A builder of industrial robots and positioners needs a gear reducer joint module. It sits between a servo motor and a driven link, and it carries the link without another bearing. The unit is sold without its motor, 1,500 a year. It works in any attitude in a dry, lightly dusty factory. Cables pass outside it, and the motor brings its own brake and encoder.

The host's seat is 190 mm across, with a 160 H7 bore at least 14 mm deep and sixteen M8 threads on a 175 mm circle; its bolts enter from the motor side. The link locates on 135 h7, with its face 31 mm beyond the seat. It takes four M14 screws and two 10 mm dowels on a 90 mm circle, in two opposite groups: a dowel with a screw 36 degrees to either side.

The motor has a 130 mm square flange, a 110 mm pilot, M8 screws on a 145 mm circle, and a keyed 24 mm shaft up to 65 mm long. It gives 7.2 N m at 2,000 rpm. Motors with other flanges and shaft lengths will follow, and must not need new tooling.

| Target | Limit |
|---|---|
| Ratio | 81 : 1 |
| Rated output | 412 N m at 15 rpm, for 6,000 h |
| Starting; emergency stop | 1,030 N m; 2,060 N m undamaged |
| Tilting moment; thrust | 1,670 N m; 5.2 kN |
| Input speed | 3,000 rpm |
| Backlash | under 1 arc minute |
| Motor face behind seat | 150 mm at most |
| Mass | 15 kg at most |
| Grease | no leaks up to 60 °C |
| Works cost | 750 euros at most |

The maker is a medium-sized transmission firm with general machining, gear cutting, heat treatment and cylindrical grinding. Its boring holds centre distances within 0.03 mm; it has no profile grinder. Foundries, forges, sheet-metal shops, plastics and rubber moulders, sintering firms and gear grinders are within reach.

---

**1. What one arc minute and a fivefold stop demand**

At a 60 mm radius, one arc minute is 0.017 mm. A planetary output stage would have to keep two meshes in series within that, and would put the 2,060 N m stop on a few teeth. A cycloid stage shares the load over many pins, so I choose that.

A single cycloid stage of 81 : 1 needs 82 pins. Even at radius 70 they stand only 5.4 mm apart, and the eccentricity must stay under 70 / 82 = 0.85 mm. I put a 2 : 1 gear stage first. Forty pins then suffice: 1 + 40 × 32 / 16 = 81. The pins are 6 mm on radius 66, 10.4 mm apart, with an eccentricity of 1.25 mm. At 3,000 rpm in, the cranks turn at 3,000 / 81 × 40 = 1,480 rpm on their carrier.

Two identical 39-lobe discs run half a turn apart, so their orbits balance. One disc design also serves the cost aim.

**2. Two cranks, because the link's screws leave two gaps**

Three cranks would share the load better. But the link's two screw groups leave only two free sectors in the output face, and each planet needs a 52 mm pocket. I use two cranks at radius 36.

At rated torque each crank end carries 412 / (4 × 0.036) = 2.9 kN, or about 3.1 kN with the rocking of the opposed eccentrics. A stock 30202 taper bearing, 15 × 35 × 11.75 mm, would last (15.1 / 3.14)^(10/3) = 187 million turns. At 600 rpm that is about 5,200 hours, short of the 6,000. The next cup, 40 mm, would leave 1 mm of steel beside the 30 mm centre bore through which the pinion passes. In the stop the rocking counts at its peak. At rated torque each disc pushes each eccentric with 412 / (4 × 0.05) = 2.1 kN, at the pins' pitch radius of 40 × 1.25 = 50 mm. The eccentrics lie 11.5 mm apart and the bearings' load centres about 35 mm, so this adds 2.1 × 11.5 / 35 = 0.7 kN to the 2.9. The stop then brings 5 × 3.6 = 18 kN, about 1.3 times the 30202's static rating of 14 kN, and may dent it.

So I keep the 35 mm cup and make the bearing 4 mm wider, 15 × 35 × 15.75. Its rollers grow from 7.5 to 11.5 mm. That should lift the static rating to 14 × 11.5 / 7.5 = 21.5 kN and the dynamic one to 15.1 × (11.5 / 7.5)^(7/9) = 21 kN. The maker must confirm at least 21 kN static and 17.5 kN dynamic. At 17.5 kN the bearing lasts (17.5 / 3.14)^(10/3) = 307 million turns, or about 8,500 hours. The added width puts the motor face 136.5 mm behind the seat, of the 150 allowed.

The eccentrics run in needle cages of 26 × 36 × 10.5, straight on hardened steel; separate rings would need room that the disc lacks. Between crank bore and centre hole the disc has 2.5 mm left. The stress in this web during the stop must be calculated before release.

**3. A carrier that holds the link by itself**

Two radial bearings 36 mm apart would each take 1,670 / 0.036 = 46 kN. Two 40-degree angular contact bearings, 115 × 145 × 14 and back to back, act as if 36 + 130 × tan 40° = 145 mm apart, so the load falls to 11.5 kN. Their outer rings also trap the pins endwise.

The carrier comes in two halves, joined through the discs by six 21 mm posts. The disc holes are 24.5 mm, which leaves 0.5 mm round a post after the orbit. Half the torque crosses the posts at radius 45. In the stop that is 1,030 / 0.045 = 23 kN, and the tilt adds the lower bearing's 11.5 kN. Without the screws' friction, the worse of the two 10 mm dowels would take (23 + 11.5) / 2 = 17 kN, or 220 MPa. Four M10 screws clamp the joint.

**4. Precision without a profile grinder**

A profile grinder for 1,500 units a year would not fit the cost aim. We ream the pin grooves 0.015 mm a side under size and mill the lobes 0.04 mm over before the discs are hardened. A gear grinder then finishes each case with its two discs, and hones pinion and planets. Pins in grades of 0.002 mm take up what remains.

Our boring spreads the 72 mm between cranks over 0.03 mm. We sort the carriers into three grades of 0.01 mm and grind the discs' crank bores to match, which is cheaper than a finer boring machine.

**5. A motor end that changes without a new casting**

The input housing ends in a plain neck. A 5 mm spacer suits the motor's shaft length and a milled plate suits its flange; only these two change for another motor with a 24 mm shaft.

The motor shaft is clamped rigidly in the input shaft, so alignment matters. A 61.99 mm spigot on the housing passes loosely through the spacer and alone centres the plate. It is 8.5 mm long, so larger changes in shaft length go into the plate's thickness. The plate's pilot and bore are cut in one set-up.

The clamp screw is reached through holes in two opposite sides of the plate. The pinion, 27.9 mm across, slides in through the 28.5 mm that the two offset discs leave free.

**6. Host bolts that squeeze aluminium**

Sixteen bolts at 24 kN, with friction of 0.1, hold 38 kN; the stop asks 2,060 / 0.0875 = 23.5 kN. The bolts also clamp the housing's flange. Under a 15 mm washer over a 9 mm hole that is 24,000 / 113 = 212 MPa, which calls for A356 in the T6 state, and is about its yield strength of 210 MPa. How far the flange settles, and what clamping force remains at 60 °C, must still be worked out; if too little remains, the flange needs steel inserts under the washers. Ordinary pressure die castings tend to blister in that heat treatment, so the housing is gravity die-cast. The washers must be hardened and never left out.

**7. Grease that must not push out its seals**

Grade 00 grease enters below, passes both stages and leaves through the output face. About 57 cm³ of air stays as a cushion. The pressure rise from 20 to 60 °C is estimated at 0.37 bar. The input seal's surface runs at π × 0.038 × 50 = 6 m/s, so it is a short-lip pressure type. A rubber-edged steel cap closes the gear pockets under the link.

**Making**

- Ring case: sand-cast ductile iron, turned, seats ground in one holding.
- Carrier halves: cast steel, turned and milled, then reamed, bored and ground together as a numbered pair.
- Discs, cranks, planets and input shaft: 16MnCr5, cut soft, case-hardened, then ground or honed.
- Pins: headed from bearing-steel wire, hardened, ground.
- Housing: gravity die-cast A356-T6, turned and drilled.
- Plate and spacer: 6061-T6, milled and turned, anodised.
- Clamp ring: 42CrMo4, turned and slit.
- Crank washers: stamped. Shims and preload spacer: cut from sheet and ground in grades.
- Cap: cut stainless sheet with nitrile rubber moulded on.
- Bought: bearings, needle cages, seals, O-ring, circlips, dowels, spring pin, plugs, screws. The main and taper bearings, cages and output seal are special sizes to agree with their makers.

**Assembly and service**

1. Lay the output carrier on its face. Fit dowels, upper main bearing and two taper cups.
2. Lower the case over it and lay in the forty greased pins.
3. Fit the first disc, both cranks in phase with their needle cages, washers and bearing cones on, then the second disc half a turn round.
4. Add the lower main bearing, preload spacer and hold flange; screw the halves together.
5. Fit the lower cups, selected shims and circlips.
6. From the output side, press on the planets, then fit their circlips and the output seal.
7. Build the input shaft into its housing. Fit the O-ring, ease the pinion into mesh and tighten the two housing screws.
8. Press in the cap, pump in grease until it shows at the outlet, and plug both ports.
9. Fit clamp ring, spacer and plate.

To change a motor, slacken the clamp screw through a side hole. The link must be propped before that, because its only brake comes away with the motor. The link needs a hole over the grease outlet. There are no cables inside.

**Check against the brief**

| Target | Verdict |
|---|---|
| 81 : 1 | Met |
| 412 N m from the motor | To be tested; needs 412 / (7.2 × 81) = 71 % efficiency, about 80 % expected |
| 6,000 h | To be tested; about 8,500 h calculated at the taper bearings, whose rating is to be confirmed |
| 1,030 N m start | To be tested; taper bearings at under half of static rating |
| 2,060 N m stop | To be tested; taper bearings reach 18 / 21 = 86 % of static rating and needle cages 5 × (2.9 + 2.1) / 27 = 93 %, both to be confirmed |
| Tilting moment, thrust | To be tested; main bearing ratings to be confirmed |
| 3,000 rpm | To be tested, for heat and seal wear |
| Backlash | To be tested; about 0.9 arc minute estimated, so close to the limit that the tolerances must be summed first |
| Host, link and motor interfaces | Met in the sizes drawn; open for the link, which needs an added hole for greasing that the buyer has yet to agree to |
| Motor face behind seat | Met, 136.5 mm |
| Mass | Not yet shown; the estimate is 14.5 kg, or 14.8 kg with grease, so the pieces must be added up and the first unit weighed |
| No leaks at 60 °C; any attitude | To be tested, for seals and lubrication |
| Other motors | Met for 24 mm shafts up to 65 + 150 − 136.5 = 78.5 mm long, with a new plate and spacer |
| 750 euros | Not costed, and must be, with suppliers' prices, before release; served by one disc design, graded pairs and bought-in profile grinding |

Still open: the housing flange has no strength in reserve under the bolts, and the open access holes let dust reach the clamp and the input seal. They need plugs, which aren't in the model yet.

Other trade-offs: the special taper bearings cost more than stock ones, and backlash depends on the outside grinder.

design.py (build123d, millimetres) builds the pieces and their assembly, and ends with product, the parts list, where each made piece names the folder of its shop programs. Its other words: bodies: what moves as one, the first standing still; joins: how the copies of a body hold; joints: a tree, each at 0 in the pose drawn; flexible: thin and springy; loops: pins that close a linkage; couples: gears, screws, belts and cables; order: each copy with the way it comes from, and how far; show: about six seconds of the product at work; stands: false if it is held, hung or bolted down; mounted: what a wall, door or bench holds; part_of: the larger machine; carries: the load of its use; yearly: how many are made in a year; spec: the ratings, loads, sizes and flows of such a product; tolerances: datums, sizes and fits that matter, by piece. Part 1 of 2:

FILE: design.py
"""Two-stage cycloidal reducer of the 190 mm frame, 81 : 1, with input housing and plate for a 130 mm servo motor."""
import math

from build123d import *


EDGE, LEAD = 1, 0.5  # chamfers on outer edges, and on seats and holes
FIT = 0.01  # a k5 seat over the bore of its bearing
TIGHT = 0.03  # a bore under the ring that is pressed into it
SNUG = 0.02  # a hole under the dowel or spline that is pressed into it
SLIP = 0.03  # a sleeve under its bore
RELIEF_W, RELIEF = 2, 0.4  # run-out groove at a ground shoulder
PITCH = {6: 1, 8: 1.25, 10: 1.5, 14: 2}  # ISO coarse threads
CLEAR = {6: 6.6, 8: 9, 10: 11}
SINK = {6: 11, 10: 18}  # counterbores for ISO 4762 heads
POINT = 140  # drill point

# Motor plate, for a 130 mm servo flange: pilot 110 H7, four M8 on a 145 circle
PLATE_SIDE, PLATE_CORNER_D, PLATE_T, PLATE_TURN = 130, 165, 27.5, -22.5
NECK_D, BOSS_H = 90, 1
MOTOR_PILOT_D, MOTOR_PILOT_H, MOTOR_PCD, MOTOR_THREAD = 110, 7, 145, 8
ACCESS_D, ACCESS_MOUTH, ACCESS_OFFSET, ACCESS_Z = 8.5, 11, 18.5, 20.5
ACCESS_DEPTH = 47
NECK_BORE, NECK_PCD, NECK_SCREWS, NECK_SCREW, NECK_SCREW_L, NECK_SEAT_Z = 62, 78, 6, 6, 25, 20
NECK_SCREW_START, NECK_THREAD_DEPTH = 30, 14

# Neck spacer: a plain ring that suits the length of the motor's shaft. The housing's spigot passes through it and alone centres the plate.
SPACER_T = 5
SPACER_BORE = NECK_BORE + 0.2
SPIGOT_D, SPIGOT_BORE, SPIGOT_H = NECK_BORE - 0.01, 56, SPACER_T + 3.5

# Input housing; its z = 0 is the neck's face
RIBBED_LOW_D, RIBBED_TOP_D, RIBBED_H = 91.5, 110.5, 35.5
CONE_LOW_D, CONE_TOP_D, CONE_H = 150.5, 159.5, 18  # the cone clears the 15 mm washers of the mounting bolts
FLANGE_D, HOUSING_FLANGE_T = 190, 25.5
RIBS, RIB_T, RIB_R, RIB_H = 8, 4, 65.5, 33
FLANGE_LOW = RIBBED_H + CONE_H
HOUSING_H = FLANGE_LOW + HOUSING_FLANGE_T
FLOOR_T, ROOM_LOW_D, ROOM_TOP_D, HUB_D, HUB_H, CAST_R, DRAFT = 9, 141, 146, 82, 7, 3, 3  # grease room and bearing hub
WEB_D, WEB_T = 45, 2  # the shoulder behind the input seal
PLUG_D, PLUG_PITCH, PLUG_L, PLUG_KEY = 10, 1, 8, 5  # DIN 906 grease plugs
INLET_R = 62  # grease goes in through the floor, and leaves by the output face

# Ring case, mounting face: pilot 160 h7, sixteen M8 bolts on a 175 circle; its z = 0 is the housing joint
# The host's bolts stand on hardened ISO 7092 washers and take 24 kN each, which is 210 MPa on the housing's flange.
CASE_FLANGE_T, PILOT_D, PILOT_H, NOSE_D, NOSE_H = 24, 160, 14, 159.5, 10
CASE_H = CASE_FLANGE_T + PILOT_H + NOSE_H
MOUNT_PCD, CASE_SCREW, CASE_SCREW_ANGLE = 175, 8, 78.75
MOUNT_HOLES, CASE_SCREW_L, REAR_PILOT_D, REAR_PILOT_H = 16, 40, PILOT_D - 0.02, 17
ORING_D, ORING_CORD, ORING_GROOVE_W, ORING_Z = 157, 2, 2.65, -6.5
LAND_D, LAND_LOW, LAND_W = 131.4, -2.5, 22  # the land that carries the pin grooves

# Cycloid stage
PINS, PIN_D, PIN_R, ECCENTRIC = 40, 6, 66, 1.25
LOBES = PINS - 1
PIN_PLAY = 0.002  # pins in grades of 0.002 set the mesh to each case and pair of discs; only the largest grade is drawn
LOBE_SHIFT, LOBE_OFFSET = 0.05, -0.032  # corrections: 0.002 of play on the working flank, 0.02 at root and tip
# Each case goes out to a gear grinder with its pair of hardened discs. The grooves are skimmed to size, within GROOVE_ZONE of their places from the bearing seats;
# the lobes are then ground from the finished crank bores, to LOBE_BAND on either side of their profile.
# This shop has no profile grinder. It leaves GROOVE_STOCK in the reamed grooves and LOBE_STOCK on the milled lobes, to which the quench's growth adds
GROOVE_ZONE, LOBE_BAND = 0.005, 0.003
GROOVE_STOCK, LOBE_STOCK = 0.015, 0.04  # on a side
LOBE_STEPS = [k / 28 - math.sin(2 * math.pi * k / 28) / 9 for k in range(29)]  # closer in the roots
END_PLAY = 0.1
PIN_L, DISC_W = LAND_W - END_PLAY, LAND_W / 2 - END_PLAY
DISC_CENTRE_D, DISC_POST_D, MARK_D, DISC_MARK_R, DISC_MARK_ANGLE = 31, 24.5, 3, 24, 60

# Bearings and seals as bore, outside, width. Main and taper bearings, needle cages and output seal are reducer specials, of sizes to confirm with their makers
MAIN, MAIN_BALL, MAIN_BALLS = (115, 145, 14), 8.5, 40
FIXED, FIXED_BALL, FIXED_BALLS = (40, 68, 15), 7.9, 12  # 6008
FLOATING, FLOATING_BALL, FLOATING_BALLS = (40, 62, 12), 6.35, 14  # 6908
TAPER, CONE_W, CUP_W = (15, 35, 15.75), 15, 14  # a 30202 made 4 wider; it must rate 17.5 kN dynamic and 21 static
TAPER_ROLLER, TAPER_ROLLER_L, TAPER_ROLLERS, TAPER_ANGLE, TAPER_LEAN, TAPER_APEX, TAPER_REACH = 4.7, 11.5, 14, 13.134, 11.067, -56.007, 65.118
# A cage rates 24 kN dynamic and 27 static: over 6000 hours at 412 N m and 15 rpm, and no dents in a stop of five times that torque. Its rollers are graded to the play.
CAGE, NEEDLES, NEEDLE_L, NEEDLE_PLAY = (26, 36, 10.5), 17, 9, 0.002
WASHER, SHIM, PRELOAD = (16.2, 33, 1), (26, 34.7, 1), (115.4, 125, 1.6)  # shim and spacer are ground in grades of 0.01 to set the preloads
OUTPUT_SEAL, INPUT_SEAL, SEAL_SUNK = (135, 150, 7), (38, 52, 7), 0.5  # the input seal's track is smaller than the bearing that passes over it
# Circlips to DIN 471 and 472: thickness, groove diameter, groove width, lug, back, plier hole, gap
PLANET_CLIP, SHAFT_CLIP = (1, 14.3, 1.1, 3.6, 2.2, 1.7, 3.3), (1.75, 37.5, 1.85, 6, 4.4, 2.5, 5.6)
CRANK_CLIP, HOUSING_CLIP = (1.5, 37, 1.6, 5.4, 3.4, 2.5, 6.8), (2.5, 71, 2.65, 7.8, 6.1, 3, 9.2)

# Carrier; z = 0 is the face of each half that looks at the discs
OUTPUT_D, OUTPUT_PROUD = 135, 7
CARRIER_H = CASE_H + OUTPUT_PROUD - LAND_LOW - LAND_W
ABUTMENT_D, ABUTMENT_H, HOLD_T, CENTRE_D, CUP_SHOULDER_D = 125, 1, 22.5, 30, 30
POST_D, POST_R, POST_SPREAD = 21, 45, 36
SCREW_ANGLES = [side + way * POST_SPREAD for side in (90, 270) for way in (-1, 1)]
DOWEL_ANGLES = [90, 270]
CARRIER_SCREW, CARRIER_SCREW_L, CARRIER_GRIP, POST_THREAD_DEPTH = 10, 25, 11.5, 16
DOWEL_D, DOWEL_L, DOWEL_IN, DOWEL_DEPTH = 10, 30, 15, 17
MAIN_SEAT = MAIN[1] - TIGHT
# The halves are a numbered pair: screwed together, their dowel holes are reamed and their cup seats bored in line.
# The dowels are tight in both. The cups are a push fit, so that they follow their shims.
CUP_SEAT, DOWEL_SEAT = TAPER[1], DOWEL_D + FIT - SNUG
# Each pair is sorted into one of three grades by the distance between its cup seats, and its discs' crank bores are ground to the middle of that grade.
CRANK_GRADE = 0.01  # the width of a grade; only the middle one is drawn
CAGE_RELIEF = 1.5  # a chamfer at each cup seat's inner mouth clears the orbit of the needle cage
OUTPUT_THREAD, OUTPUT_THREAD_DEPTH, OUTPUT_DOWEL_DEPTH = 14, 20, 12  # four M14 and two 10 H7 for the driven link
POCKET_D, POCKET_DEPTH = 52, 15
OUTLET_R, OUTLET_SUNK, OUTLET_THREAD_DEPTH, GALLERY_D, GALLERY_W = 24, 1.5, 12.5, 45, 5  # a gallery leads the grease from the gear pockets to the outlet
CAP_R, CAP_WAIST_R, CAP_DEPTH, CAP_PLATE_T, CAP_SKIN, CAP_RIM, CAP_SQUEEZE = 27.5, 36, 3.5, 2, 1, 1.5, 0.4  # the driven link covers the cap

# First stage and crankshafts
# The gear grinder also hones pinion and planets, to ISO 1328 grade 6; this shop hobs them to the drawn size
MODULE, PINION_TEETH, PLANET_TEETH, SHIFT, BACKLASH, PLANET_W, PINION_W = 1.5, 16, 32, 0.3, 0.03, 8, 9
CRANK_R = MODULE * (PINION_TEETH + PLANET_TEETH) / 2
CRANK_DISTANCES = [2 * CRANK_R + k * CRANK_GRADE for k in (-1, 0, 1)]
RATIO = 1 + PINS * PLANET_TEETH / PINION_TEETH
PLANET_TURN = 180 / PLANET_TEETH  # a gap faces the pinion when the eccentrics lie on the line of centres
PLANET_D, PLANET_MARK_R = MODULE * (PLANET_TEETH + 2 - 2 * SHIFT), 16
# The stub spline is a light press fit on its flanks. It has one tooth for every two of the planet's, so a planet is in time whichever way it goes on.
SPLINE_MODULE, SPLINE_TEETH, SPLINE_SHIFT, SPLINE_D, HOB_RUN_OUT = 0.8, PLANET_TEETH // 2, 1.25, 14.9, 6.5
SPLINE_ROOT = SPLINE_MODULE * (SPLINE_TEETH - 2.5 + 2 * SPLINE_SHIFT)
SPLINE_NECK_D, SPLINE_BORE, SPLINE_MAJOR = SPLINE_ROOT - 0.1, SPLINE_ROOT + 0.3, SPLINE_D + 0.2
INDEX_D, INDEX_R, INDEX_DEPTH = 2.5, 4.5, 4  # a hole in the crank's plain end, toward the upper eccentric, clocks each holding
TIMING = 0.05  # degrees that the eccentrics may be off the spline's tooth over that hole, and a planet's teeth off its spline
CRANK_COLLAR_D, CRANK_COLLAR_W, CRANK_END = 31, LAND_W - 2 * CAGE[2], 2
JOURNAL_FILLET = 0.5  # it lies in the washer's bore
PLANET_HUB_D, PLANET_HUB_H, PLANET_BORE = 19, 5.5, 15.5  # the hub bridges the hob's run-out, and stands on the bearing's cone
CONE_BACK = LAND_W / 2 + WASHER[2]  # along the crank, from its middle
JOURNAL_END = CONE_BACK + CONE_W
PLANET_LOW = JOURNAL_END + PLANET_HUB_H
CRANK_TOP = PLANET_LOW + PLANET_W + CRANK_END
CUP_DEPTH = WASHER[2] + TAPER[2]

# Input shaft and clamp, for a 24 mm motor shaft with a DIN 6885 key of 8 x 7
MOTOR_SHAFT_D, MOTOR_SHAFT_ROOM, KEY_W, KEY_REACH = 24, 66, 8, 15.3
CHIP_ROOM_D, CHIP_ROOM_W = 31.5, 4
CLAMP_BORE, CLAMP_D, CLAMP_W, CLAMP_SCREW, CLAMP_SCREW_L, CLAMP_SEAT, CLAMP_NOTCH, SLIT = 28, 54, 14, 6, 25, 9, 16, 1.5
CLAMP_PIN_D, CLAMP_PIN_L, CLAMP_PIN_HOLE, CLAMP_PIN_R = 3, 12, 3.3, MOTOR_SHAFT_D / 2 + 0.3  # a spring pin in the ring stands in a hole of the sleeve, and keeps the slack ring in place
SEAL_NOSE_D, SEAL_NOSE_L, TRACK_L, SHAFT_COLLAR_D, SHAFT_COLLAR_W, SHAFT_EDGE = 35, 4.5, 9.5, 46, 4, 6
STEM_D, HOB_NECK_D, HOB_NECK_L, CENTRE_HOLE_DEPTH = 26, 20, 15, 3

# Heights above the motor face
Z_SPACER = PLATE_T + BOSS_H
Z_HOUSING = Z_SPACER + SPACER_T
Z_CASE = Z_HOUSING + HOUSING_H
Z_HOLD = Z_CASE + LAND_LOW
Z_CRANK = Z_HOLD + LAND_W / 2
Z_CARRIER = Z_HOLD + LAND_W
Z_OUTPUT = Z_CARRIER + CARRIER_H
Z_SHAFT = ACCESS_Z - CLAMP_W / 2
Z_FIXED = 63  # underside of the located input bearing
Z_FLOATING = Z_FIXED - SHAFT_COLLAR_W - FLOATING[2]
Z_PINION = Z_CRANK + PLANET_LOW - (PINION_W - PLANET_W) / 2
SHAFT_L = Z_PINION + PINION_W - Z_SHAFT

STANDING = (Align.CENTER, Align.CENTER, Align.MIN)
HANGING = (Align.CENTER, Align.CENTER, Align.MAX)


def polar(radius, angle):
    return radius * math.cos(math.radians(angle)), radius * math.sin(math.radians(angle))


def section(*corners):
    """Half the section of a round piece, from corners (diameter, z) or (diameter, z, chamfer)."""
    with BuildSketch(Plane.XZ) as half:
        Polygon(*[(d / 2, z) for d, z, *_ in corners], align=None)
        for d, z, size in (corner for corner in corners if len(corner) == 3):
            chamfer(half.vertices().sort_by_distance((d / 2, z, 0))[0], size)
    return half.sketch


def drill_depth(d, depth):
    return depth + 2 * PITCH[d]


def point_length(d):
    return d / 2 / math.tan(math.radians(POINT / 2))


def blind_thread(d, depth):
    """The room of a tapped hole under z = 0: countersink, thread, core hole and drill point."""
    core, drilled = d - PITCH[d], drill_depth(d, depth)
    with BuildPart() as room:
        revolve(section((0, 0), (d + 2 * LEAD, 0), (d, -LEAD), (d, -depth), (core, -depth), (core, -drilled), (0, -drilled - point_length(core))), Axis.Z)
    return room.part


def blind_hole(d, depth):
    """The room of a drilled hole under z = 0, with its drill point."""
    with BuildPart() as room:
        revolve(section((0, 0), (d, 0), (d, -depth), (0, -depth - point_length(d))), Axis.Z)
    return room.part


def centre_hole():
    """The room of a 60 degree centre hole under z = 0."""
    with BuildPart() as room:
        Cone(0, CENTRE_HOLE_DEPTH * math.tan(math.radians(30)), CENTRE_HOLE_DEPTH, align=HANGING)
    return room.part


def blind_dowel_hole(d, depth):
    """The room of a reamed hole under z = 0, with its pilot hole and drill point."""
    pilot, drilled = DOWEL_D - 0.2, depth + 1
    with BuildPart() as room:
        revolve(section((0, 0), (d + 2 * LEAD, 0), (d, -LEAD), (d, -depth), (pilot, -depth), (pilot, -drilled), (0, -drilled - point_length(pilot))), Axis.Z)
    return room.part


def flank(module, teeth, shift, backlash, low, high, steps=5):
    """An involute flank of 20 degrees from radius low to high, as (radius, degrees from the tooth's middle)."""
    angle = math.radians(20)
    base = module * teeth / 2 * math.cos(angle)
    half = (math.pi / 2 + 2 * shift * math.tan(angle) - backlash / module) / teeth + math.tan(angle) - angle
    first, last = (math.sqrt(max((r / base) ** 2 - 1, 0)) for r in (low, high))
    rolls = [first + (last - first) * k / steps for k in range(steps + 1)]
    return [(base * math.hypot(1, t), math.degrees(half - t + math.atan(t))) for t in rolls]


def toothed(module, teeth, shift, backlash, root=None, tip=None):
    """The outline of a gear or spline with a tooth on +x."""
    root, tip = root or module * (teeth / 2 - 1.25 + shift), tip or module * (teeth / 2 + 1 + shift)
    side, step = flank(module, teeth, shift, backlash, root, tip), 360 / teeth
    foot, top = side[0][1], side[-1][1]
    with BuildSketch() as outline:
        with BuildLine():
            for middle in (k * step for k in range(teeth)):
                for way in (-1, 1):
                    Spline(*[polar(r, middle + way * a) for r, a in side])
                    if side[0][0] > root + 0.01:
                        Line(polar(root, middle + way * foot), polar(side[0][0], middle + way * foot))
                CenterArc((0, 0), tip, middle - top, 2 * top)
                CenterArc((0, 0), root, middle + foot, step - 2 * foot)
        make_face()
    return outline.sketch


def lobe_point(turn):
    """A point of the disc's rim and its tangent; turn counts lobes from the root on +x."""
    t, radius = 2 * math.pi * turn / LOBES, PIN_R - LOBE_SHIFT
    centre = Vector(radius * math.cos(t) - ECCENTRIC * math.cos(PINS * t), radius * math.sin(t) - ECCENTRIC * math.sin(PINS * t))
    normal = Vector(radius * math.cos(t) - PINS * ECCENTRIC * math.cos(PINS * t), radius * math.sin(t) - PINS * ECCENTRIC * math.sin(PINS * t)).normalized()
    return centre - normal * (PIN_D / 2 + LOBE_OFFSET), Vector(-normal.Y, normal.X)


def cap_outline(grow=0):
    """The waisted outline of the centre cap's seat, grown all round."""
    waist = math.sqrt((CAP_R + CAP_WAIST_R) ** 2 - CRANK_R**2)
    x, y = polar(CAP_R + grow, math.degrees(math.atan2(waist, -CRANK_R)))
    with BuildSketch() as outline:
        with BuildLine():
            for way in (-1, 1):
                ThreePointArc((way * (CRANK_R + x), y), (way * (CRANK_R + CAP_R + grow), 0), (way * (CRANK_R + x), -y))
                ThreePointArc((CRANK_R + x, way * y), (0, way * (waist - CAP_WAIST_R + grow)), (-CRANK_R - x, way * y))
        make_face()
    return outline.sketch


def make_motor_plate():
    with BuildPart() as plate:
        with BuildSketch():
            Rectangle(PLATE_SIDE, PLATE_SIDE)
            Circle(PLATE_CORNER_D / 2, mode=Mode.INTERSECT)
        extrude(amount=PLATE_T)
        Cylinder(NECK_D / 2, Z_SPACER, align=STANDING)
        revolve(section((0, 0), (MOTOR_PILOT_D + 2 * LEAD, 0), (MOTOR_PILOT_D, LEAD), (MOTOR_PILOT_D, MOTOR_PILOT_H), (NECK_BORE, MOTOR_PILOT_H),
                        (NECK_BORE, Z_SPACER - LEAD), (NECK_BORE + 2 * LEAD, Z_SPACER), (0, Z_SPACER)), Axis.Z, mode=Mode.SUBTRACT)
        with Locations(Plane.XY.reverse()):
            with PolarLocations(MOTOR_PCD / 2, 4, 45):
                CounterSinkHole(MOTOR_THREAD / 2, MOTOR_THREAD / 2 + LEAD, counter_sink_angle=90)
            with PolarLocations(NECK_PCD / 2, NECK_SCREWS, NECK_SCREW_START):
                CounterBoreHole(CLEAR[NECK_SCREW] / 2, SINK[NECK_SCREW] / 2, NECK_SEAT_Z)
        # the key reaches the clamp screw from either of two opposite sides
        with Locations(*[Rot(0, 0, a) * Pos(ACCESS_OFFSET, -PLATE_SIDE / 2, ACCESS_Z) * Rot(90, 0, 0) for a in (0, 180)]):
            CounterSinkHole(ACCESS_D / 2, ACCESS_MOUTH / 2, ACCESS_DEPTH, 90)
    return plate.part


def make_neck_spacer():
    with BuildPart() as spacer:
        revolve(section((SPACER_BORE, 0, LEAD), (NECK_D, 0), (NECK_D, SPACER_T), (SPACER_BORE, SPACER_T, LEAD)), Axis.Z)
        with PolarLocations(NECK_PCD / 2, NECK_SCREWS, NECK_SCREW_START):
            Hole(CLEAR[NECK_SCREW] / 2)
    return spacer.part


FLOOR_Z = RIBBED_H + FLOOR_T
HUB_TOP = FLOOR_Z + HUB_H
PILOT_FLOOR = HOUSING_H - REAR_PILOT_H - LEAD
SEAL_TOP = SEAL_SUNK + INPUT_SEAL[2]
FIXED_SEAT = Z_FIXED - Z_HOUSING
RIBBED_SLOPE = (RIBBED_TOP_D - RIBBED_LOW_D) / RIBBED_H  # of the diameter


def rib_outline():
    low = RIBBED_H - RIB_H
    with BuildSketch(Plane.XZ) as outline:
        Polygon((HUB_D / 2, low), ((RIBBED_LOW_D + RIBBED_SLOPE * low) / 2, low), (RIB_R, RIBBED_H), (HUB_D / 2, RIBBED_H), align=None)
    return outline.sketch


def make_input_housing():
    hub_foot, groove = HUB_D + 2 * HUB_H * math.tan(math.radians(DRAFT)), FIXED_SEAT + FIXED[2]
    with BuildPart() as housing:
        revolve(section((INPUT_SEAL[1], 0, LEAD), (SPIGOT_BORE, 0), (SPIGOT_BORE, -SPIGOT_H), (SPIGOT_D, -SPIGOT_H, LEAD), (SPIGOT_D, 0),
                        (RIBBED_LOW_D, 0, LEAD), (RIBBED_TOP_D, RIBBED_H), (CONE_LOW_D, RIBBED_H, LEAD), (CONE_TOP_D, FLANGE_LOW),
                        (FLANGE_D, FLANGE_LOW, EDGE), (FLANGE_D, HOUSING_H, EDGE), (PILOT_D, HOUSING_H, EDGE), (PILOT_D, PILOT_FLOOR),
                        (ROOM_TOP_D, PILOT_FLOOR), (ROOM_LOW_D, FLOOR_Z), (hub_foot, FLOOR_Z), (HUB_D, HUB_TOP), (FIXED[1], HUB_TOP, LEAD),
                        (FIXED[1], FIXED_SEAT), (FLOATING[1], FIXED_SEAT, LEAD), (FLOATING[1], SEAL_TOP + WEB_T), (WEB_D, SEAL_TOP + WEB_T),
                        (WEB_D, SEAL_TOP), (INPUT_SEAL[1], SEAL_TOP)), Axis.Z)
        fillet(housing.edges().filter_by(GeomType.CIRCLE).filter_by_position(Axis.Z, FLOOR_Z - 0.01, FLOOR_Z + 0.01), CAST_R)
        rib = extrude(rib_outline(), RIB_T / 2, both=True, mode=Mode.PRIVATE)
        with PolarLocations(0, RIBS, PLATE_TURN):
            add(rib)
        with Locations((0, 0, groove)):
            Cylinder(HOUSING_CLIP[1] / 2, HOUSING_CLIP[2], align=STANDING, mode=Mode.SUBTRACT)
        with PolarLocations(MOUNT_PCD / 2, MOUNT_HOLES), Locations((0, 0, HOUSING_H)):
            Hole(CLEAR[CASE_SCREW] / 2)
        with PolarLocations(MOUNT_PCD / 2, 2, CASE_SCREW_ANGLE):
            Hole(CLEAR[CASE_SCREW] / 2)
        with Locations((INLET_R, 0, RIBBED_H)):
            Hole(PLUG_D / 2, FLOOR_T + CAST_R)
        with PolarLocations(NECK_PCD / 2, NECK_SCREWS, PLATE_TURN + NECK_SCREW_START), Locations(Rot(180, 0, 0)):
            add(blind_thread(NECK_SCREW, NECK_THREAD_DEPTH), mode=Mode.SUBTRACT)
    return housing.part


LAND_TOP = LAND_LOW + LAND_W
SEAL_FLOOR = CASE_H - SEAL_SUNK - OUTPUT_SEAL[2]


def make_ring_case():
    shoulder = CASE_FLANGE_T + PILOT_H
    with BuildPart() as case:
        revolve(section((MAIN_SEAT, -REAR_PILOT_H, LEAD), (REAR_PILOT_D, -REAR_PILOT_H, EDGE), (REAR_PILOT_D, 0), (FLANGE_D, 0), (FLANGE_D, CASE_FLANGE_T),
                        (PILOT_D, CASE_FLANGE_T), (PILOT_D, shoulder), (NOSE_D, shoulder), (NOSE_D, CASE_H), (OUTPUT_SEAL[1], CASE_H, LEAD),
                        (OUTPUT_SEAL[1], SEAL_FLOOR), (MAIN_SEAT, SEAL_FLOOR, LEAD), (MAIN_SEAT, LAND_TOP), (LAND_D, LAND_TOP), (LAND_D, LAND_LOW),
                        (MAIN_SEAT, LAND_LOW)), Axis.Z)
        with Locations((0, 0, LAND_LOW - RELIEF_W / 2), (0, 0, LAND_TOP + RELIEF_W / 2)):
            Cylinder(MAIN[1] / 2 + RELIEF, RELIEF_W, mode=Mode.SUBTRACT)
        with Locations((0, 0, -RELIEF_W)):
            add(plain_ring(PILOT_D - 2 * RELIEF, FLANGE_D, RELIEF_W), mode=Mode.SUBTRACT)
        with BuildSketch(Plane.XY.offset(ORING_Z)):
            Circle(PILOT_D / 2 + EDGE)
            Circle(ORING_D / 2, mode=Mode.SUBTRACT)
        extrude(amount=ORING_GROOVE_W / 2, both=True, mode=Mode.SUBTRACT)
        with Locations(Pos(0, 0, LAND_LOW) * Rot(180, 0, 0)), PolarLocations(PIN_R, PINS):  # the half-round pin grooves, with a lead-in for the pins
            CounterSinkHole(PIN_D / 2, PIN_D / 2 + PIN_EDGE, counter_sink_angle=90)
        with PolarLocations(MOUNT_PCD / 2, MOUNT_HOLES):
            Hole(CLEAR[CASE_SCREW] / 2)
        with PolarLocations(MOUNT_PCD / 2, 2, CASE_SCREW_ANGLE):
            Hole(CASE_SCREW / 2)
    return case.part


def make_output_carrier():
    seat, groove = MAIN[0] + FIT, MAIN[2] - RELIEF_W
    with BuildPart() as carrier:
        revolve(section((CENTRE_D, 0), (seat, 0, LEAD), (seat, groove), (MAIN[0] - 2 * RELIEF, groove), (MAIN[0] - 2 * RELIEF, MAIN[2]), (ABUTMENT_D, MAIN[2]),
                        (ABUTMENT_D, MAIN[2] + ABUTMENT_H), (OUTPUT_D, MAIN[2] + ABUTMENT_H), (OUTPUT_D, CARRIER_H, EDGE), (CENTRE_D, CARRIER_H)), Axis.Z)
        with Locations(*[polar(POST_R, a) for a in SCREW_ANGLES + DOWEL_ANGLES]):
            Cylinder(POST_D / 2, LAND_W, align=HANGING)
        with Locations(Plane.XY.reverse()), PolarLocations(CRANK_R, 2):
            CounterBoreHole(CUP_SHOULDER_D / 2, CUP_SEAT / 2, CUP_DEPTH)
            CounterSinkHole(CUP_SEAT / 2, CUP_SEAT / 2 + CAGE_RELIEF, CUP_DEPTH, 90)
        with Locations((0, 0, CARRIER_H)), PolarLocations(CRANK_R, 2):
            Cylinder(POCKET_D / 2, POCKET_DEPTH, align=HANGING, mode=Mode.SUBTRACT)
        extrude(Pos(0, 0, CARRIER_H) * cap_outline(), CAP_DEPTH, dir=(0, 0, -1), mode=Mode.SUBTRACT)
        chamfer(carrier.faces().sort_by(Axis.Z)[-1].inner_wires()[0].edges(), LEAD)
        with Locations((0, 0, CARRIER_H - POCKET_DEPTH)):
            Cylinder(GALLERY_D / 2, GALLERY_W, align=STANDING, mode=Mode.SUBTRACT)
        with Locations((0, OUTLET_R, CARRIER_H)):
            CounterSinkHole(PLUG_D / 2, PLUG_D / 2 + LEAD, OUTLET_THREAD_DEPTH, 90)
            add(blind_hole(PLUG_D - PLUG_PITCH, POCKET_DEPTH), mode=Mode.SUBTRACT)
        for angles, above, below in ((SCREW_ANGLES, blind_thread(OUTPUT_THREAD, OUTPUT_THREAD_DEPTH), blind_thread(CARRIER_SCREW, POST_THREAD_DEPTH)),
                                     (DOWEL_ANGLES, blind_dowel_hole(DOWEL_D, OUTPUT_DOWEL_DEPTH), blind_dowel_hole(DOWEL_SEAT, DOWEL_DEPTH))):
            with Locations(*[Pos(*polar(POST_R, a), CARRIER_H) for a in angles]):
                add(above, mode=Mode.SUBTRACT)
            with Locations(*[Pos(*polar(POST_R, a), -LAND_W) * Rot(180, 0, 0) for a in angles]):
                add(below, mode=Mode.SUBTRACT)
    return carrier.part


HOLD_SHOULDER = MAIN[2] + PRELOAD[2]
CRANK_CLIP_DEPTH = CUP_DEPTH + SHIM[2]
CRANK_GROOVE_FLANK = CRANK_CLIP_DEPTH + CRANK_CLIP[0]  # the flank on which the preload holds the circlip


def make_hold_flange():
    seat, groove = MAIN[0] + FIT, HOLD_SHOULDER - RELIEF_W
    with BuildPart() as flange:
        revolve(section((CENTRE_D, 0), (seat, 0, LEAD), (seat, -groove), (MAIN[0] - 2 * RELIEF, -groove), (MAIN[0] - 2 * RELIEF, -HOLD_SHOULDER),
                        (ABUTMENT_D, -HOLD_SHOULDER), (ABUTMENT_D, -HOLD_T, EDGE), (CENTRE_D, -HOLD_T, EDGE)), Axis.Z)
        with Locations((0, 0, -CRANK_GROOVE_FLANK)), PolarLocations(CRANK_R, 2):
            Cylinder(CRANK_CLIP[1] / 2, CRANK_CLIP[2], align=STANDING, mode=Mode.SUBTRACT)
        with Locations(Pos(0, 0, -HOLD_T) * Rot(180, 0, 0)):
            with PolarLocations(CRANK_R, 2):
                CounterSinkHole(CUP_SEAT / 2, CUP_SEAT / 2 + LEAD, counter_sink_angle=90)
            with Locations(*[polar(POST_R, a) for a in SCREW_ANGLES]):
                CounterBoreHole(CLEAR[CARRIER_SCREW] / 2, SINK[CARRIER_SCREW] / 2, HOLD_T - CARRIER_GRIP)
        with PolarLocations(CRANK_R, 2):
            CounterSinkHole(CUP_SEAT / 2, CUP_SEAT / 2 + CAGE_RELIEF, CUP_DEPTH, 90)
        with Locations(*[polar(POST_R, a) for a in DOWEL_ANGLES]):
            CounterSinkHole(DOWEL_SEAT / 2, DOWEL_SEAT / 2 + LEAD, counter_sink_angle=90)
    return flange.part


def make_cycloid_disc():
    with BuildPart() as disc:
        with BuildSketch():
            with BuildLine():
                for lobe in range(LOBES):
                    Spline(*[lobe_point(lobe + step)[0] for step in LOBE_STEPS])
            make_face()
        extrude(amount=DISC_W)
        Hole(DISC_CENTRE_D / 2)
        with PolarLocations(CRANK_R, 2):
            Hole(CAGE[1] / 2)
        chamfer(disc.edges().filter_by(GeomType.CIRCLE).group_by(SortBy.RADIUS)[-1], LEAD)
        with Locations(*[polar(POST_R, a) for a in SCREW_ANGLES + DOWEL_ANGLES]):
            Hole(DISC_POST_D / 2)
        with Locations(polar(DISC_MARK_R, DISC_MARK_ANGLE)):  # timing mark, on the side of the crank bore that has a root behind it; the two discs go in with their marks opposite
            Hole(MARK_D / 2)
    return disc.part


PIN_EDGE = 0.3


def make_ring_pin():
    with BuildPart() as pin:
        Cylinder((PIN_D - PIN_PLAY) / 2, PIN_L, align=STANDING)
        chamfer(pin.edges().filter_by(GeomType.CIRCLE), PIN_EDGE)
    return pin.part


SPLINE_LOW = JOURNAL_END + HOB_RUN_OUT
SPLINE_NECK_LOW = SPLINE_LOW - HOB_RUN_OUT / 2  # from here a long cone, clear of the hob, rises to the journal


def make_crankshaft():
    journal, groove = TAPER[0] + FIT, PLANET_LOW + PLANET_W
    with BuildPart() as crank:
        revolve(section((0, -JOURNAL_END), (journal, -JOURNAL_END, LEAD), (journal, JOURNAL_END), (SPLINE_NECK_D, SPLINE_NECK_LOW), (SPLINE_NECK_D, SPLINE_LOW), (SPLINE_D, SPLINE_LOW),
                        (SPLINE_D, groove), (PLANET_CLIP[1], groove), (PLANET_CLIP[1], groove + PLANET_CLIP[2]),
                        (SPLINE_D, groove + PLANET_CLIP[2]), (SPLINE_D, CRANK_TOP, PIN_EDGE), (0, CRANK_TOP)), Axis.Z)
        Cylinder(CRANK_COLLAR_D / 2, CRANK_COLLAR_W)
        with Locations(*[(way * ECCENTRIC, 0, way * (LAND_W - CAGE[2]) / 2) for way in (-1, 1)]):
            Cylinder(CAGE[0] / 2, CAGE[2])
        cheeks = [face for face in crank.faces().filter_by(Plane.XY) if math.isclose(abs(face.center().Z), LAND_W / 2)]
        chamfer([face.outer_wire().edge() for face in cheeks], LEAD)
        fillet([wire.edge() for face in crank.faces().filter_by(Plane.XY).filter_by_position(Axis.Z, -CONE_BACK, CONE_BACK) for wire in face.inner_wires()], JOURNAL_FILLET)
        with BuildSketch(Plane.XY.offset(SPLINE_LOW)):
            Circle(CRANK_COLLAR_D / 2)
            add(toothed(SPLINE_MODULE, SPLINE_TEETH, SPLINE_SHIFT, 0, tip=SPLINE_MAJOR / 2), mode=Mode.SUBTRACT)
        extrude(amount=CRANK_TOP - SPLINE_LOW, dir=(0, 0, 1), mode=Mode.SUBTRACT)
        with Locations(Pos(0, 0, CRANK_TOP), Pos(0, 0, -JOURNAL_END) * Rot(180, 0, 0)):
            add(centre_hole(), mode=Mode.SUBTRACT)
        with Locations(Pos(INDEX_R, 0, -JOURNAL_END) * Rot(180, 0, 0)):
            add(blind_hole(INDEX_D, INDEX_DEPTH), mode=Mode.SUBTRACT)
    return crank.part


def make_planet_gear():
    with BuildPart() as gear:
        extrude(toothed(MODULE, PLANET_TEETH, -SHIFT, BACKLASH), PLANET_W, dir=(0, 0, 1))
        revolve(section((0, -PLANET_HUB_H), (PLANET_HUB_D, -PLANET_HUB_H), (PLANET_HUB_D, -EDGE), (PLANET_HUB_D + 2 * EDGE, 0), (0, 0)), Axis.Z)
        with BuildSketch():
            add(toothed(SPLINE_MODULE, SPLINE_TEETH, SPLINE_SHIFT, SNUG, SPLINE_BORE / 2, SPLINE_MAJOR / 2), rotation=-PLANET_TURN)
        extrude(amount=PLANET_W, both=True, mode=Mode.SUBTRACT)
        with Locations(Pos(0, 0, -PLANET_HUB_H) * Rot(180, 0, 0)):
            Hole(PLANET_BORE / 2, PLANET_HUB_H)
        with Locations(polar(PLANET_MARK_R, -PLANET_TURN)):  # index hole: it clocks the teeth to the spline
            Hole(MARK_D / 2)
    return gear.part


def plain_ring(bore, outside, width):
    with BuildPart() as ring:
        Cylinder(outside / 2, width, align=STANDING)
        Hole(bore / 2)
    return ring.part


def make_crank_washer():
    return plain_ring(*WASHER)


def make_crank_shim():
    return plain_ring(*SHIM)


def make_preload_spacer():
    return plain_ring(*PRELOAD)


SHAFT_D = FIXED[0] + FIT
TRACK_LOW = CLAMP_W + SEAL_NOSE_L
TRACK_TOP = TRACK_LOW + TRACK_L
SHAFT_COLLAR_LOW, SHAFT_COLLAR_TOP = Z_FIXED - SHAFT_COLLAR_W - Z_SHAFT, Z_FIXED - Z_SHAFT
SHAFT_GROOVES = (SHAFT_COLLAR_LOW - FLOATING[2] - SHAFT_CLIP[2], SHAFT_COLLAR_TOP + FIXED[2])
SHAFT_STEP = SHAFT_COLLAR_TOP + FIXED[2] + SHAFT_EDGE
SHAFT_BORE_L = MOTOR_SHAFT_ROOM - Z_SHAFT
PINION_LOW = SHAFT_L - PINION_W
PINION_D = MODULE * (PINION_TEETH + 2 + 2 * SHIFT)
SHAFT_SLIT_L = CLAMP_W - LEAD


def make_input_shaft():
    sleeve, neck = CLAMP_BORE - SLIP, PINION_LOW - HOB_NECK_L
    with BuildPart() as shaft:
        revolve(section((MOTOR_SHAFT_D, 0, LEAD), (sleeve, 0, LEAD), (sleeve, CLAMP_W), (SEAL_NOSE_D, CLAMP_W), (INPUT_SEAL[0], TRACK_LOW),
                        (INPUT_SEAL[0], TRACK_TOP), (SHAFT_D, TRACK_TOP + EDGE), (SHAFT_D, SHAFT_COLLAR_LOW),
                        (SHAFT_COLLAR_D, SHAFT_COLLAR_LOW), (SHAFT_COLLAR_D, SHAFT_COLLAR_TOP), (SHAFT_D, SHAFT_COLLAR_TOP), (SHAFT_D, SHAFT_STEP, EDGE),
                        (STEM_D, SHAFT_STEP), (STEM_D, neck - (STEM_D - HOB_NECK_D)), (HOB_NECK_D, neck), (HOB_NECK_D, PINION_LOW), (0, PINION_LOW),
                        (0, SHAFT_BORE_L + point_length(MOTOR_SHAFT_D - 1)), (MOTOR_SHAFT_D - 1, SHAFT_BORE_L), (MOTOR_SHAFT_D, SHAFT_BORE_L)), Axis.Z)
        extrude(Pos(0, 0, PINION_LOW) * toothed(MODULE, PINION_TEETH, SHIFT, BACKLASH), PINION_W, dir=(0, 0, 1))
        revolve(section((PINION_D - 2 * EDGE, SHAFT_L), (PINION_D + 2 * EDGE, SHAFT_L), (PINION_D + 2 * EDGE, SHAFT_L - 2 * EDGE)), Axis.Z, mode=Mode.SUBTRACT)  # leads the teeth into mesh
        with Locations((0, 0, SHAFT_L)):
            add(centre_hole(), mode=Mode.SUBTRACT)
        for z in SHAFT_GROOVES:
            with Locations((0, 0, z)):
                add(plain_ring(SHAFT_CLIP[1], SHAFT_COLLAR_D, SHAFT_CLIP[2]), mode=Mode.SUBTRACT)
        with Locations((0, 0, SHAFT_COLLAR_LOW - RELIEF_W), (0, 0, SHAFT_COLLAR_TOP)):
            add(plain_ring(FIXED[0] - 2 * RELIEF, SHAFT_COLLAR_D, RELIEF_W), mode=Mode.SUBTRACT)
        with Locations((0, 0, SHAFT_BORE_L)):
            Cylinder(CHIP_ROOM_D / 2, CHIP_ROOM_W, align=HANGING, mode=Mode.SUBTRACT)
        Box(KEY_REACH, KEY_W, SHAFT_BORE_L, align=(Align.MIN, Align.CENTER, Align.MIN), mode=Mode.SUBTRACT)
        Box(CLAMP_BORE, SLIT, SHAFT_SLIT_L, align=(Align.MAX, Align.CENTER, Align.MIN), mode=Mode.SUBTRACT)
        with Locations(Pos(0, CLAMP_BORE / 2, CLAMP_W / 2) * Rot(-90, 0, 0)):
            Hole(CLAMP_PIN_HOLE / 2, CLAMP_BORE / 2)
    return shaft.part


def make_clamp_ring():
    with BuildPart() as ring:
        revolve(section((CLAMP_BORE, 0, LEAD), (CLAMP_D, 0, LEAD), (CLAMP_D, CLAMP_W, LEAD), (CLAMP_BORE, CLAMP_W, LEAD)), Axis.Z)
        Box(CLAMP_D, SLIT, CLAMP_W, align=(Align.MIN, Align.CENTER, Align.MIN), mode=Mode.SUBTRACT)
        Box(CLAMP_NOTCH, KEY_W + 1, CLAMP_W, align=(Align.MAX, Align.CENTER, Align.MIN), mode=Mode.SUBTRACT)  # clears the motor's key
        with Locations(Pos(ACCESS_OFFSET, -CLAMP_D / 2, CLAMP_W / 2) * Rot(90, 0, 0)):
            CounterBoreHole(CLEAR[CLAMP_SCREW] / 2, SINK[CLAMP_SCREW] / 2, CLAMP_D / 2 - CLAMP_SEAT, CLAMP_D / 2)
            Hole(CLAMP_SCREW / 2)
        with Locations(Pos(0, -CLAMP_D / 2, CLAMP_W / 2) * Rot(90, 0, 0)):
            Hole(CLAMP_PIN_D / 2, CLAMP_D / 2)
    return ring.part


def make_cap_plate():
    with BuildPart() as plate:
        extrude(Pos(0, 0, CAP_SKIN) * cap_outline(-CAP_RIM), CAP_PLATE_T, dir=(0, 0, 1))
    return plate.part


def make_cap_seal():
    with BuildPart() as seal:
        extrude(cap_outline(CAP_SQUEEZE), CAP_SKIN + CAP_PLATE_T, dir=(0, 0, 1))
        chamfer(seal.edges().group_by(Axis.Z)[0], LEAD)
        add(make_cap_plate(), mode=Mode.SUBTRACT)
    return seal.part


# Bought parts


def make_race(size, ball, outer, angular=False):
    """A ring of a ball bearing. An angular one keeps its shoulder at z = 0 outside and at the top inside."""
    bore, outside, width = size
    pitch, way = (bore + outside) / 2, 1 if outer else -1
    seat, shoulder = outside if outer else bore, pitch + way * ball * (0.45 if angular else 0.6)
    with BuildPart() as ring:
        revolve(section((seat, 0, LEAD), (shoulder, 0), (shoulder, width), (seat, width, LEAD)), Axis.Z)
        with Locations((0, 0, width / 2)):
            Torus(pitch / 2, ball / 2 + 0.02, mode=Mode.SUBTRACT)
        if angular:
            with Locations((0, 0, width / 2 * outer)):
                add(plain_ring(pitch - 0.95 * ball, pitch + 0.95 * ball, width / 2), mode=Mode.SUBTRACT)
    return ring.part


def make_balls(size, ball, count):
    bore, outside, width = size
    pitch = (bore + outside) / 2
    with BuildPart() as balls:
        with Locations((0, 0, width / 2 - ball / 4)):
            add(plain_ring(pitch - ball / 4, pitch + ball / 4, ball / 2))  # the cage
        with Locations((0, 0, width / 2)), PolarLocations(pitch / 2, count):
            Sphere(ball / 2)
    return balls.part


def make_taper_cup():
    slope = math.tan(math.radians(TAPER_ANGLE))
    with BuildPart() as cup:
        revolve(section((0.08 - 2 * TAPER_APEX * slope, 0), (TAPER[1], 0, LEAD), (TAPER[1], CUP_W), (0.08 + 2 * (CUP_W - TAPER_APEX) * slope, CUP_W)), Axis.Z)
    return cup.part


def make_taper_cone():
    bore, outside, total = TAPER
    half = math.radians(TAPER_ANGLE - TAPER_LEAN)  # the roller's own taper
    slope, long = math.tan(math.radians(TAPER_LEAN) - half), TAPER_ROLLER_L
    low, high = total - 2.1 - long, total - 2.1  # the raceway lies between two ribs
    d_low, d_high = (2 * (z - TAPER_APEX) * slope + 0.1 for z in (low, high))
    cage, flare = (bore + outside) / 4 + 0.2 * TAPER_ROLLER, 0.41 * CONE_W * math.tan(math.radians(TAPER_LEAN))
    with BuildPart() as cone:
        with Locations((0, 0, (low + high) / 2)):
            Cone(cage - flare, cage + flare, 0.82 * CONE_W)
            Cone(cage - flare - 0.12 * TAPER_ROLLER, cage + flare - 0.12 * TAPER_ROLLER, 0.82 * CONE_W, mode=Mode.SUBTRACT)
        with PolarLocations(0, TAPER_ROLLERS), Locations(Pos(0, 0, TAPER_APEX) * Rot(0, TAPER_LEAN, 0) * Pos(0, 0, TAPER_REACH)):
            Cone((TAPER_REACH - long / 2) * math.tan(half), (TAPER_REACH + long / 2) * math.tan(half), long)
        revolve(section((bore, total - CONE_W), (d_low + 0.24 * TAPER_ROLLER, total - CONE_W), (d_low + 0.24 * TAPER_ROLLER, low), (d_low, low), (d_high, high),
                        (d_high + 0.7 * TAPER_ROLLER, high), (d_high + 0.7 * TAPER_ROLLER, total), (bore, total, LEAD)), Axis.Z)
    return cone.part


def make_needle_cage():
    bore, outside, width = CAGE
    pitch, needle = (bore + outside) / 2, (outside - bore) / 2
    with BuildPart() as cage:
        Cylinder(pitch / 2 + needle / 4, width - END_PLAY)
        Hole(pitch / 2 - needle / 4)
        with PolarLocations(pitch / 2, NEEDLES):
            Cylinder(needle / 2 - NEEDLE_PLAY / 4, NEEDLE_L)
    return cage.part


def make_lip_seal(size, pressure=False):
    """A rotary shaft seal to DIN 3760, its air side on z = 0. The pressure type has a short, stiff lip."""
    bore, outside, width = size
    room = (outside - bore) / 2
    case = [(0.93, 0), (1, 0.1), (1, 0.9), (0.93, 1), (0.76, 1), (0.72, 0.95), (0.72, 0.28)]
    lip = [(0.3, 0.28), (0.25, 0.42), (0.3, 0.56), (0.3, 0.76), (0.36, 0.8), (0.36, 0.88), (0.3, 0.95), (0.23, 0.95), (0, 0.72), (0.205, 0.28), (0.22, 0)]
    if pressure:
        lip = [(0.4, 0.28), (0.3, 0.38), (0.3, 0.6), (0.36, 0.64), (0.36, 0.7), (0.3, 0.76), (0.21, 0.76), (0, 0.55), (0.1, 0.28), (0.12, 0)]
    with BuildPart() as seal:
        with BuildSketch(Plane.XZ):
            Polygon(*[(bore / 2 + a * room, b * width) for a, b in case], *[(bore / 2 + a * width, b * width) for a, b in lip], align=None)
            with Locations((bore / 2 + 0.34 * width, (0.5 if pressure else 0.66) * width)):
                Circle(0.07 * width)  # the garter spring
        revolve(axis=Axis.Z)
    return seal.part


def make_o_ring():
    with BuildPart() as ring:
        Torus((ORING_D + ORING_CORD) / 2, ORING_CORD / 2)
    return ring.part


def make_spring_pin():
    wall, slot, end = 0.6, 0.36, 0.6
    with BuildPart() as pin:
        Cylinder(CLAMP_PIN_D / 2, CLAMP_PIN_L, align=STANDING)
        chamfer(pin.edges().filter_by(GeomType.CIRCLE), end, wall / 2)
        Hole(CLAMP_PIN_D / 2 - wall)
        Box(slot, CLAMP_PIN_D, CLAMP_PIN_L, align=(Align.CENTER, Align.MAX, Align.MIN), mode=Mode.SUBTRACT)
    return pin.part


def make_bore_circlip(size):
    thick, groove, _, lug, back, hole, gap = size
    outer = groove / 2
    reach, across = outer - lug + hole, gap / 2 + hole
    turn = math.asin(across / reach)
    with BuildPart() as ring:
        with BuildSketch():
            Circle(outer + back)
            with Locations((0, -0.2 * back)):
                Circle(outer - 0.8 * back, mode=Mode.SUBTRACT)  # the ring thins toward its lugs
            with Locations(Rot(0, 0, math.degrees(turn)) * Pos(-gap / 4, -outer)):
                Rectangle(2 * hole + gap / 2, 2 * lug)
            mirror(about=Plane.YZ)
            Circle(outer, mode=Mode.INTERSECT)
            Rectangle(gap, 2 * outer, align=(Align.CENTER, Align.MAX), mode=Mode.SUBTRACT)
            with Locations(*[(way * across, -reach * math.cos(turn)) for way in (-1, 1)]):
                Circle(hole / 2, mode=Mode.SUBTRACT)
        extrude(amount=thick)
    return ring.part


def make_shaft_circlip(size):
    thick, groove, _, lug, back, hole, gap = size
    inner, across = groove / 2, gap / 2 + hole
    with BuildPart() as ring:
        with BuildSketch():
            with Locations((0, 0.2 * back)):
                Circle(inner + 0.8 * back)  # the ring thins toward its lugs
            with Locations(*[(way * across, -0.6 * inner) for way in (-1, 1)]):
                Rectangle(2 * hole, inner + lug, align=(Align.CENTER, Align.MAX))
            Circle(inner + lug, mode=Mode.INTERSECT)
            Circle(inner, mode=Mode.SUBTRACT)
            Rectangle(gap, inner + 2 * lug, align=(Align.CENTER, Align.MAX), mode=Mode.SUBTRACT)
            with Locations(*[(way * across, -math.sqrt((inner + lug - hole) ** 2 - across**2)) for way in (-1, 1)]):
                Circle(hole / 2, mode=Mode.SUBTRACT)
        extrude(amount=thick)
    return ring.part


def make_cap_screw(d, length):
    head, key = {6: (10, 5), 8: (13, 6), 10: (16, 8)}[d]
    with BuildPart() as screw:
        revolve(section((0, -length), (d, -length, 0.6), (d, 0), (head, 0), (head, d, d / 20), (0, d)), Axis.Z)
        with BuildSketch(Plane.XY.offset(d)):
            RegularPolygon(key / 2, 6, major_radius=False)
        extrude(amount=-0.55 * d, mode=Mode.SUBTRACT)
    return screw.part


def make_dowel():
    with BuildPart() as pin:
        revolve(section((0, 0), (DOWEL_D - 1, 0), (DOWEL_D + FIT, 2), (DOWEL_D + FIT, DOWEL_L, LEAD), (0, DOWEL_L)), Axis.Z)
    return pin.part


def make_grease_plug():  # the thread's taper of 1 : 16 is drawn straight
    with BuildPart() as plug:
        revolve(section((0, -PLUG_L), (PLUG_D, -PLUG_L, 0.6), (PLUG_D, 0, 0.6), (0, 0)), Axis.Z)
        with BuildSketch():
            RegularPolygon(PLUG_KEY / 2, 6, major_radius=False)
        extrude(amount=-PLUG_L / 2, mode=Mode.SUBTRACT)
    return plug.part

if __name__ == "__main__":
    over, plate = Rot(180, 0, 0), Rot(0, 0, PLATE_TURN)
    cranks = [Pos(way * CRANK_R, 0, Z_CRANK) for way in (1, -1)]
    tapers = [crank * side * Pos(0, 0, CONE_BACK + TAPER[2]) * over for crank in cranks for side in (Location(), over)]
    mains = [Pos(0, 0, Z_CARRIER), Pos(0, 0, Z_HOLD) * over]
    pin, disc, crankshaft, planet = make_ring_pin(), make_cycloid_disc(), make_crankshaft(), make_planet_gear()
    cup, cone, cage, washer, shim = make_taper_cup(), make_taper_cone(), make_needle_cage(), make_crank_washer(), make_crank_shim()
    main_outer, main_inner, main_balls = make_race(MAIN, MAIN_BALL, True, True), make_race(MAIN, MAIN_BALL, False, True), make_balls(MAIN, MAIN_BALL, MAIN_BALLS)
    planet_clip, shaft_clip, crank_clip = make_shaft_circlip(PLANET_CLIP), make_shaft_circlip(SHAFT_CLIP), make_bore_circlip(CRANK_CLIP)
    case_screw, neck_screw, carrier_screw = make_cap_screw(CASE_SCREW, CASE_SCREW_L), make_cap_screw(NECK_SCREW, NECK_SCREW_L), make_cap_screw(CARRIER_SCREW, CARRIER_SCREW_L)
    dowel, plug = make_dowel(), make_grease_plug()
    assembly = Compound(children=[
        Pos(0, 0, Z_CASE) * make_ring_case(),  # Ring case-1
        Pos(0, 0, Z_HOUSING) * make_input_housing(),  # Input housing-1
        plate * Pos(0, 0, Z_SPACER) * make_neck_spacer(),  # Neck spacer-1
        plate * make_motor_plate(),  # Motor plate-1
        *[Pos(*polar(MOUNT_PCD / 2, CASE_SCREW_ANGLE + a), Z_HOUSING + FLANGE_LOW) * over * case_screw for a in (0, 180)],  # Housing screw
        *[plate * place * Pos(0, 0, NECK_SEAT_Z) * over * neck_screw for place in PolarLocations(NECK_PCD / 2, NECK_SCREWS, NECK_SCREW_START)],  # Plate screw, thread lock
        Pos(INLET_R, 0, Z_HOUSING + RIBBED_H) * over * plug,  # Grease plug-1
        Pos(0, OUTLET_R, Z_OUTPUT - OUTLET_SUNK) * plug,  # Grease plug-2
        Pos(0, 0, Z_CASE + ORING_Z) * make_o_ring(),  # O-ring-1
        Pos(0, 0, Z_CASE + CASE_H - SEAL_SUNK) * over * make_lip_seal(OUTPUT_SEAL),  # Output seal-1
        Pos(0, 0, Z_HOUSING + SEAL_SUNK) * make_lip_seal(INPUT_SEAL, pressure=True),  # Input seal-1
        *[place * Pos(0, 0, Z_HOLD) * pin for place in PolarLocations(PIN_R, PINS)],  # Ring pin
        *[place * main_outer for place in mains],  # Main bearing outer ring
        *[place * main_inner for place in mains],  # Main bearing inner ring
        *[place * main_balls for place in mains],  # Main bearing balls
        Pos(0, 0, Z_CARRIER) * make_output_carrier(),  # Output carrier-1
        Pos(0, 0, Z_HOLD) * make_hold_flange(),  # Hold flange-1
        Pos(0, 0, Z_HOLD - HOLD_SHOULDER) * make_preload_spacer(),  # Preload spacer-1
        *[Pos(*polar(POST_R, a), Z_HOLD - CARRIER_GRIP) * over * carrier_screw for a in SCREW_ANGLES],  # Carrier screw, thread lock
        *[Pos(*polar(POST_R, a), Z_HOLD + DOWEL_IN) * over * dowel for a in DOWEL_ANGLES],  # Carrier dowel
        Pos(0, 0, Z_OUTPUT - CAP_DEPTH) * make_cap_plate(),  # Cap plate-1
        Pos(0, 0, Z_OUTPUT - CAP_DEPTH) * make_cap_seal(),  # Cap seal-1
        Pos(ECCENTRIC, 0, Z_CRANK + END_PLAY / 2) * disc,  # Cycloid disc-1
        Pos(-ECCENTRIC, 0, Z_HOLD + END_PLAY / 2) * Rot(0, 0, 180) * disc,  # Cycloid disc-2
        *[crank * crankshaft for crank in cranks],  # Crankshaft
        *[crank * Pos(way * ECCENTRIC, 0, way * (LAND_W - CAGE[2]) / 2) * cage for crank in cranks for way in (1, -1)],  # Needle cage
        *[crank * side * Pos(0, 0, LAND_W / 2) * washer for crank in cranks for side in (Location(), over)],  # Crank washer
        *[place * cup for place in tapers],  # Taper bearing cup
        *[place * cone for place in tapers],  # Taper bearing cone
        *[crank * Pos(0, 0, -LAND_W / 2 - CRANK_CLIP_DEPTH) * shim for crank in cranks],  # Crank shim
        *[crank * Pos(0, 0, -LAND_W / 2 - CRANK_CLIP_DEPTH) * over * crank_clip for crank in cranks],  # Crank bore circlip
        *[crank * Pos(0, 0, PLANET_LOW) * Rot(0, 0, PLANET_TURN) * planet for crank in cranks],  # Planet gear
        *[crank * Pos(0, 0, PLANET_LOW + PLANET_W) * planet_clip for crank in cranks],  # Planet circlip
        plate * Pos(0, 0, Z_SHAFT) * Rot(0, 0, 180) * make_input_shaft(),  # Input shaft-1
        plate * Pos(0, 0, Z_SHAFT) * make_clamp_ring(),  # Clamp ring-1
        plate * Pos(ACCESS_OFFSET, -CLAMP_SEAT, ACCESS_Z) * Rot(90, 0, 0) * make_cap_screw(CLAMP_SCREW, CLAMP_SCREW_L),  # Clamp screw, thread lock-1
        plate * Pos(0, -CLAMP_PIN_R, ACCESS_Z) * Rot(90, 0, 0) * make_spring_pin(),  # Clamp ring pin-1
        Pos(0, 0, Z_FIXED) * make_race(FIXED, FIXED_BALL, True),  # Located bearing outer ring-1
        Pos(0, 0, Z_FIXED) * make_race(FIXED, FIXED_BALL, False),  # Located bearing inner ring-1
        Pos(0, 0, Z_FIXED) * make_balls(FIXED, FIXED_BALL, FIXED_BALLS),  # Located bearing balls-1
        Pos(0, 0, Z_FLOATING) * make_race(FLOATING, FLOATING_BALL, True),  # Floating bearing outer ring-1
        Pos(0, 0, Z_FLOATING) * make_race(FLOATING, FLOATING_BALL, False),  # Floating bearing inner ring-1
        Pos(0, 0, Z_FLOATING) * make_balls(FLOATING, FLOATING_BALL, FLOATING_BALLS),  # Floating bearing balls-1
        *[Pos(0, 0, z) * shaft_clip for z in (Z_FLOATING - SHAFT_CLIP[0], Z_FIXED + FIXED[2])],  # Shaft circlip
        Pos(0, 0, Z_FIXED + FIXED[2]) * make_bore_circlip(HOUSING_CLIP),  # Housing circlip-1
    ])


def copies(name, *numbers):
    return [f"{name}-{n}" for n in numbers]


def every(name, count):
    return copies(name, *range(1, count + 1))


def bearing(name, number=1):
    return [f"{name} {part}-{number}" for part in ("outer ring", "inner ring", "balls")]


def bearing_pieces(name, sold_as, grams):
    return {f"{name} {part}": {"bought": sold_as, "material": "bearing steel 100Cr6", "finish": "ground steel", "grams": g} for part, g in zip(("outer ring", "inner ring", "balls"), grams)}


def circlip(sold_as, grams):
    return {"bought": sold_as, "material": "spring steel", "finish": "blackened spring steel", "grams": grams, "flexible": True}


def crank_body(n):
    ends = (2 * n - 1, 2 * n)
    return [f"Crankshaft-{n}", f"Planet gear-{n}", f"Planet circlip-{n}", *copies("Needle cage", *ends), *copies("Crank washer", *ends), *copies("Taper bearing cone", *ends)]


def put(names, way, travel):
    return {"put": [names] if isinstance(names, str) else names, "from": way, "travel": travel}


def fit(d, z, size, position=None, ra=1.6, x=0):
    return {"at": [x, d / 2, z], "size": size, "ra": ra, **({"position": position} if position else {})}


def level(d, z, band):
    return {"at": [0, d / 2, z], "place": band}


def dowel_holes(z):
    return [{"at": [*polar(POST_R, a), z], "size": "JS6", "position": 0.02} for a in DOWEL_ANGLES]


def cup_seats(z):
    return [fit(CUP_SEAT, z, "JS5", 0.015, 0.8, way * CRANK_R) for way in (-1, 1)]


def crank_group(n):
    return {"group": f"crank {n}", "steps": [{"put": [f"Crankshaft-{n}"]}, *[put(f"{name}-{k}", way, 45) for k, way in ((2 * n - 1, UP), (2 * n, DOWN)) for name in ("Needle cage", "Crank washer", "Taper bearing cone")]]}


UP, DOWN = [0, 0, 1], [0, 0, -1]
RATED_TORQUE, TILTING_MOMENT, THRUST, MOTOR_TORQUE = 412, 1670, 5200, 7.2  # N m and N; the host's servo gives 1.5 kW at 2000 rpm
LINK_L = 250  # the lever on which the host's link applies the tilting moment
STEEL_GREY = "#a2a5a8"
CASE_STEEL = "case-hardening steel 16MnCr5"
TAPER_NAME = "taper roller bearing 15 x 35 x 15.75, special, at least 17.5 kN dynamic and 21 kN static"

# The unit is sold without a motor: it has no drive, board or cable of its own.
product = {
    "name": "Cycloidal gear reducer joint module, 190 frame, 81:1",
    "yearly": 1500,
    "part_of": "industrial robot",
    "pieces": {
        "Ring case": {"folder": "ring_case", "material": "ductile iron", "finish": f"{STEEL_GREY} machined"},
        # The housing is A356-T6, solution treated and aged at the foundry before it is machined; the shop lists the alloy without its temper
        "Input housing": {"folder": "input_housing", "material": "aluminium A356", "finish": f"{STEEL_GREY} metallic paint"},
        "Neck spacer": {"folder": "neck_spacer", "material": "aluminium 6061-T6", "finish": f"{STEEL_GREY} anodised"},
        "Motor plate": {"folder": "motor_plate", "material": "aluminium 6061-T6", "finish": f"{STEEL_GREY} anodised"},
        "Output carrier": {"folder": "output_carrier", "material": "cast steel", "finish": "machined steel"},
        "Hold flange": {"folder": "hold_flange", "material": "cast steel", "finish": "machined steel"},
        "Cycloid disc": {"folder": "cycloid_disc", "material": CASE_STEEL, "finish": "ground steel"},
        "Ring pin": {"folder": "ring_pin", "material": "bearing steel 100Cr6", "finish": "ground steel"},
        "Crankshaft": {"folder": "crankshaft", "material": CASE_STEEL, "finish": "ground steel"},
        "Planet gear": {"folder": "planet_gear", "material": CASE_STEEL, "finish": "steel"},
        "Crank washer": {"folder": "crank_washer", "material": "spring steel", "finish": "steel"},
        "Crank shim": {"folder": "crank_shim", "material": "spring steel", "finish": "ground steel"},
        "Preload spacer": {"folder": "preload_spacer", "material": "steel C45", "finish": "ground steel"},
        "Input shaft": {"folder": "input_shaft", "material": CASE_STEEL, "finish": "ground steel"},
        "Clamp ring": {"folder": "clamp_ring", "material": "alloy steel 42CrMo4", "finish": "blackened steel"},
        "Cap plate": {"folder": "cap_plate", "material": "stainless steel 430", "finish": "steel"},
        "Cap seal": {"folder": "cap_seal", "material": "rubber NBR", "finish": "black rubber"},
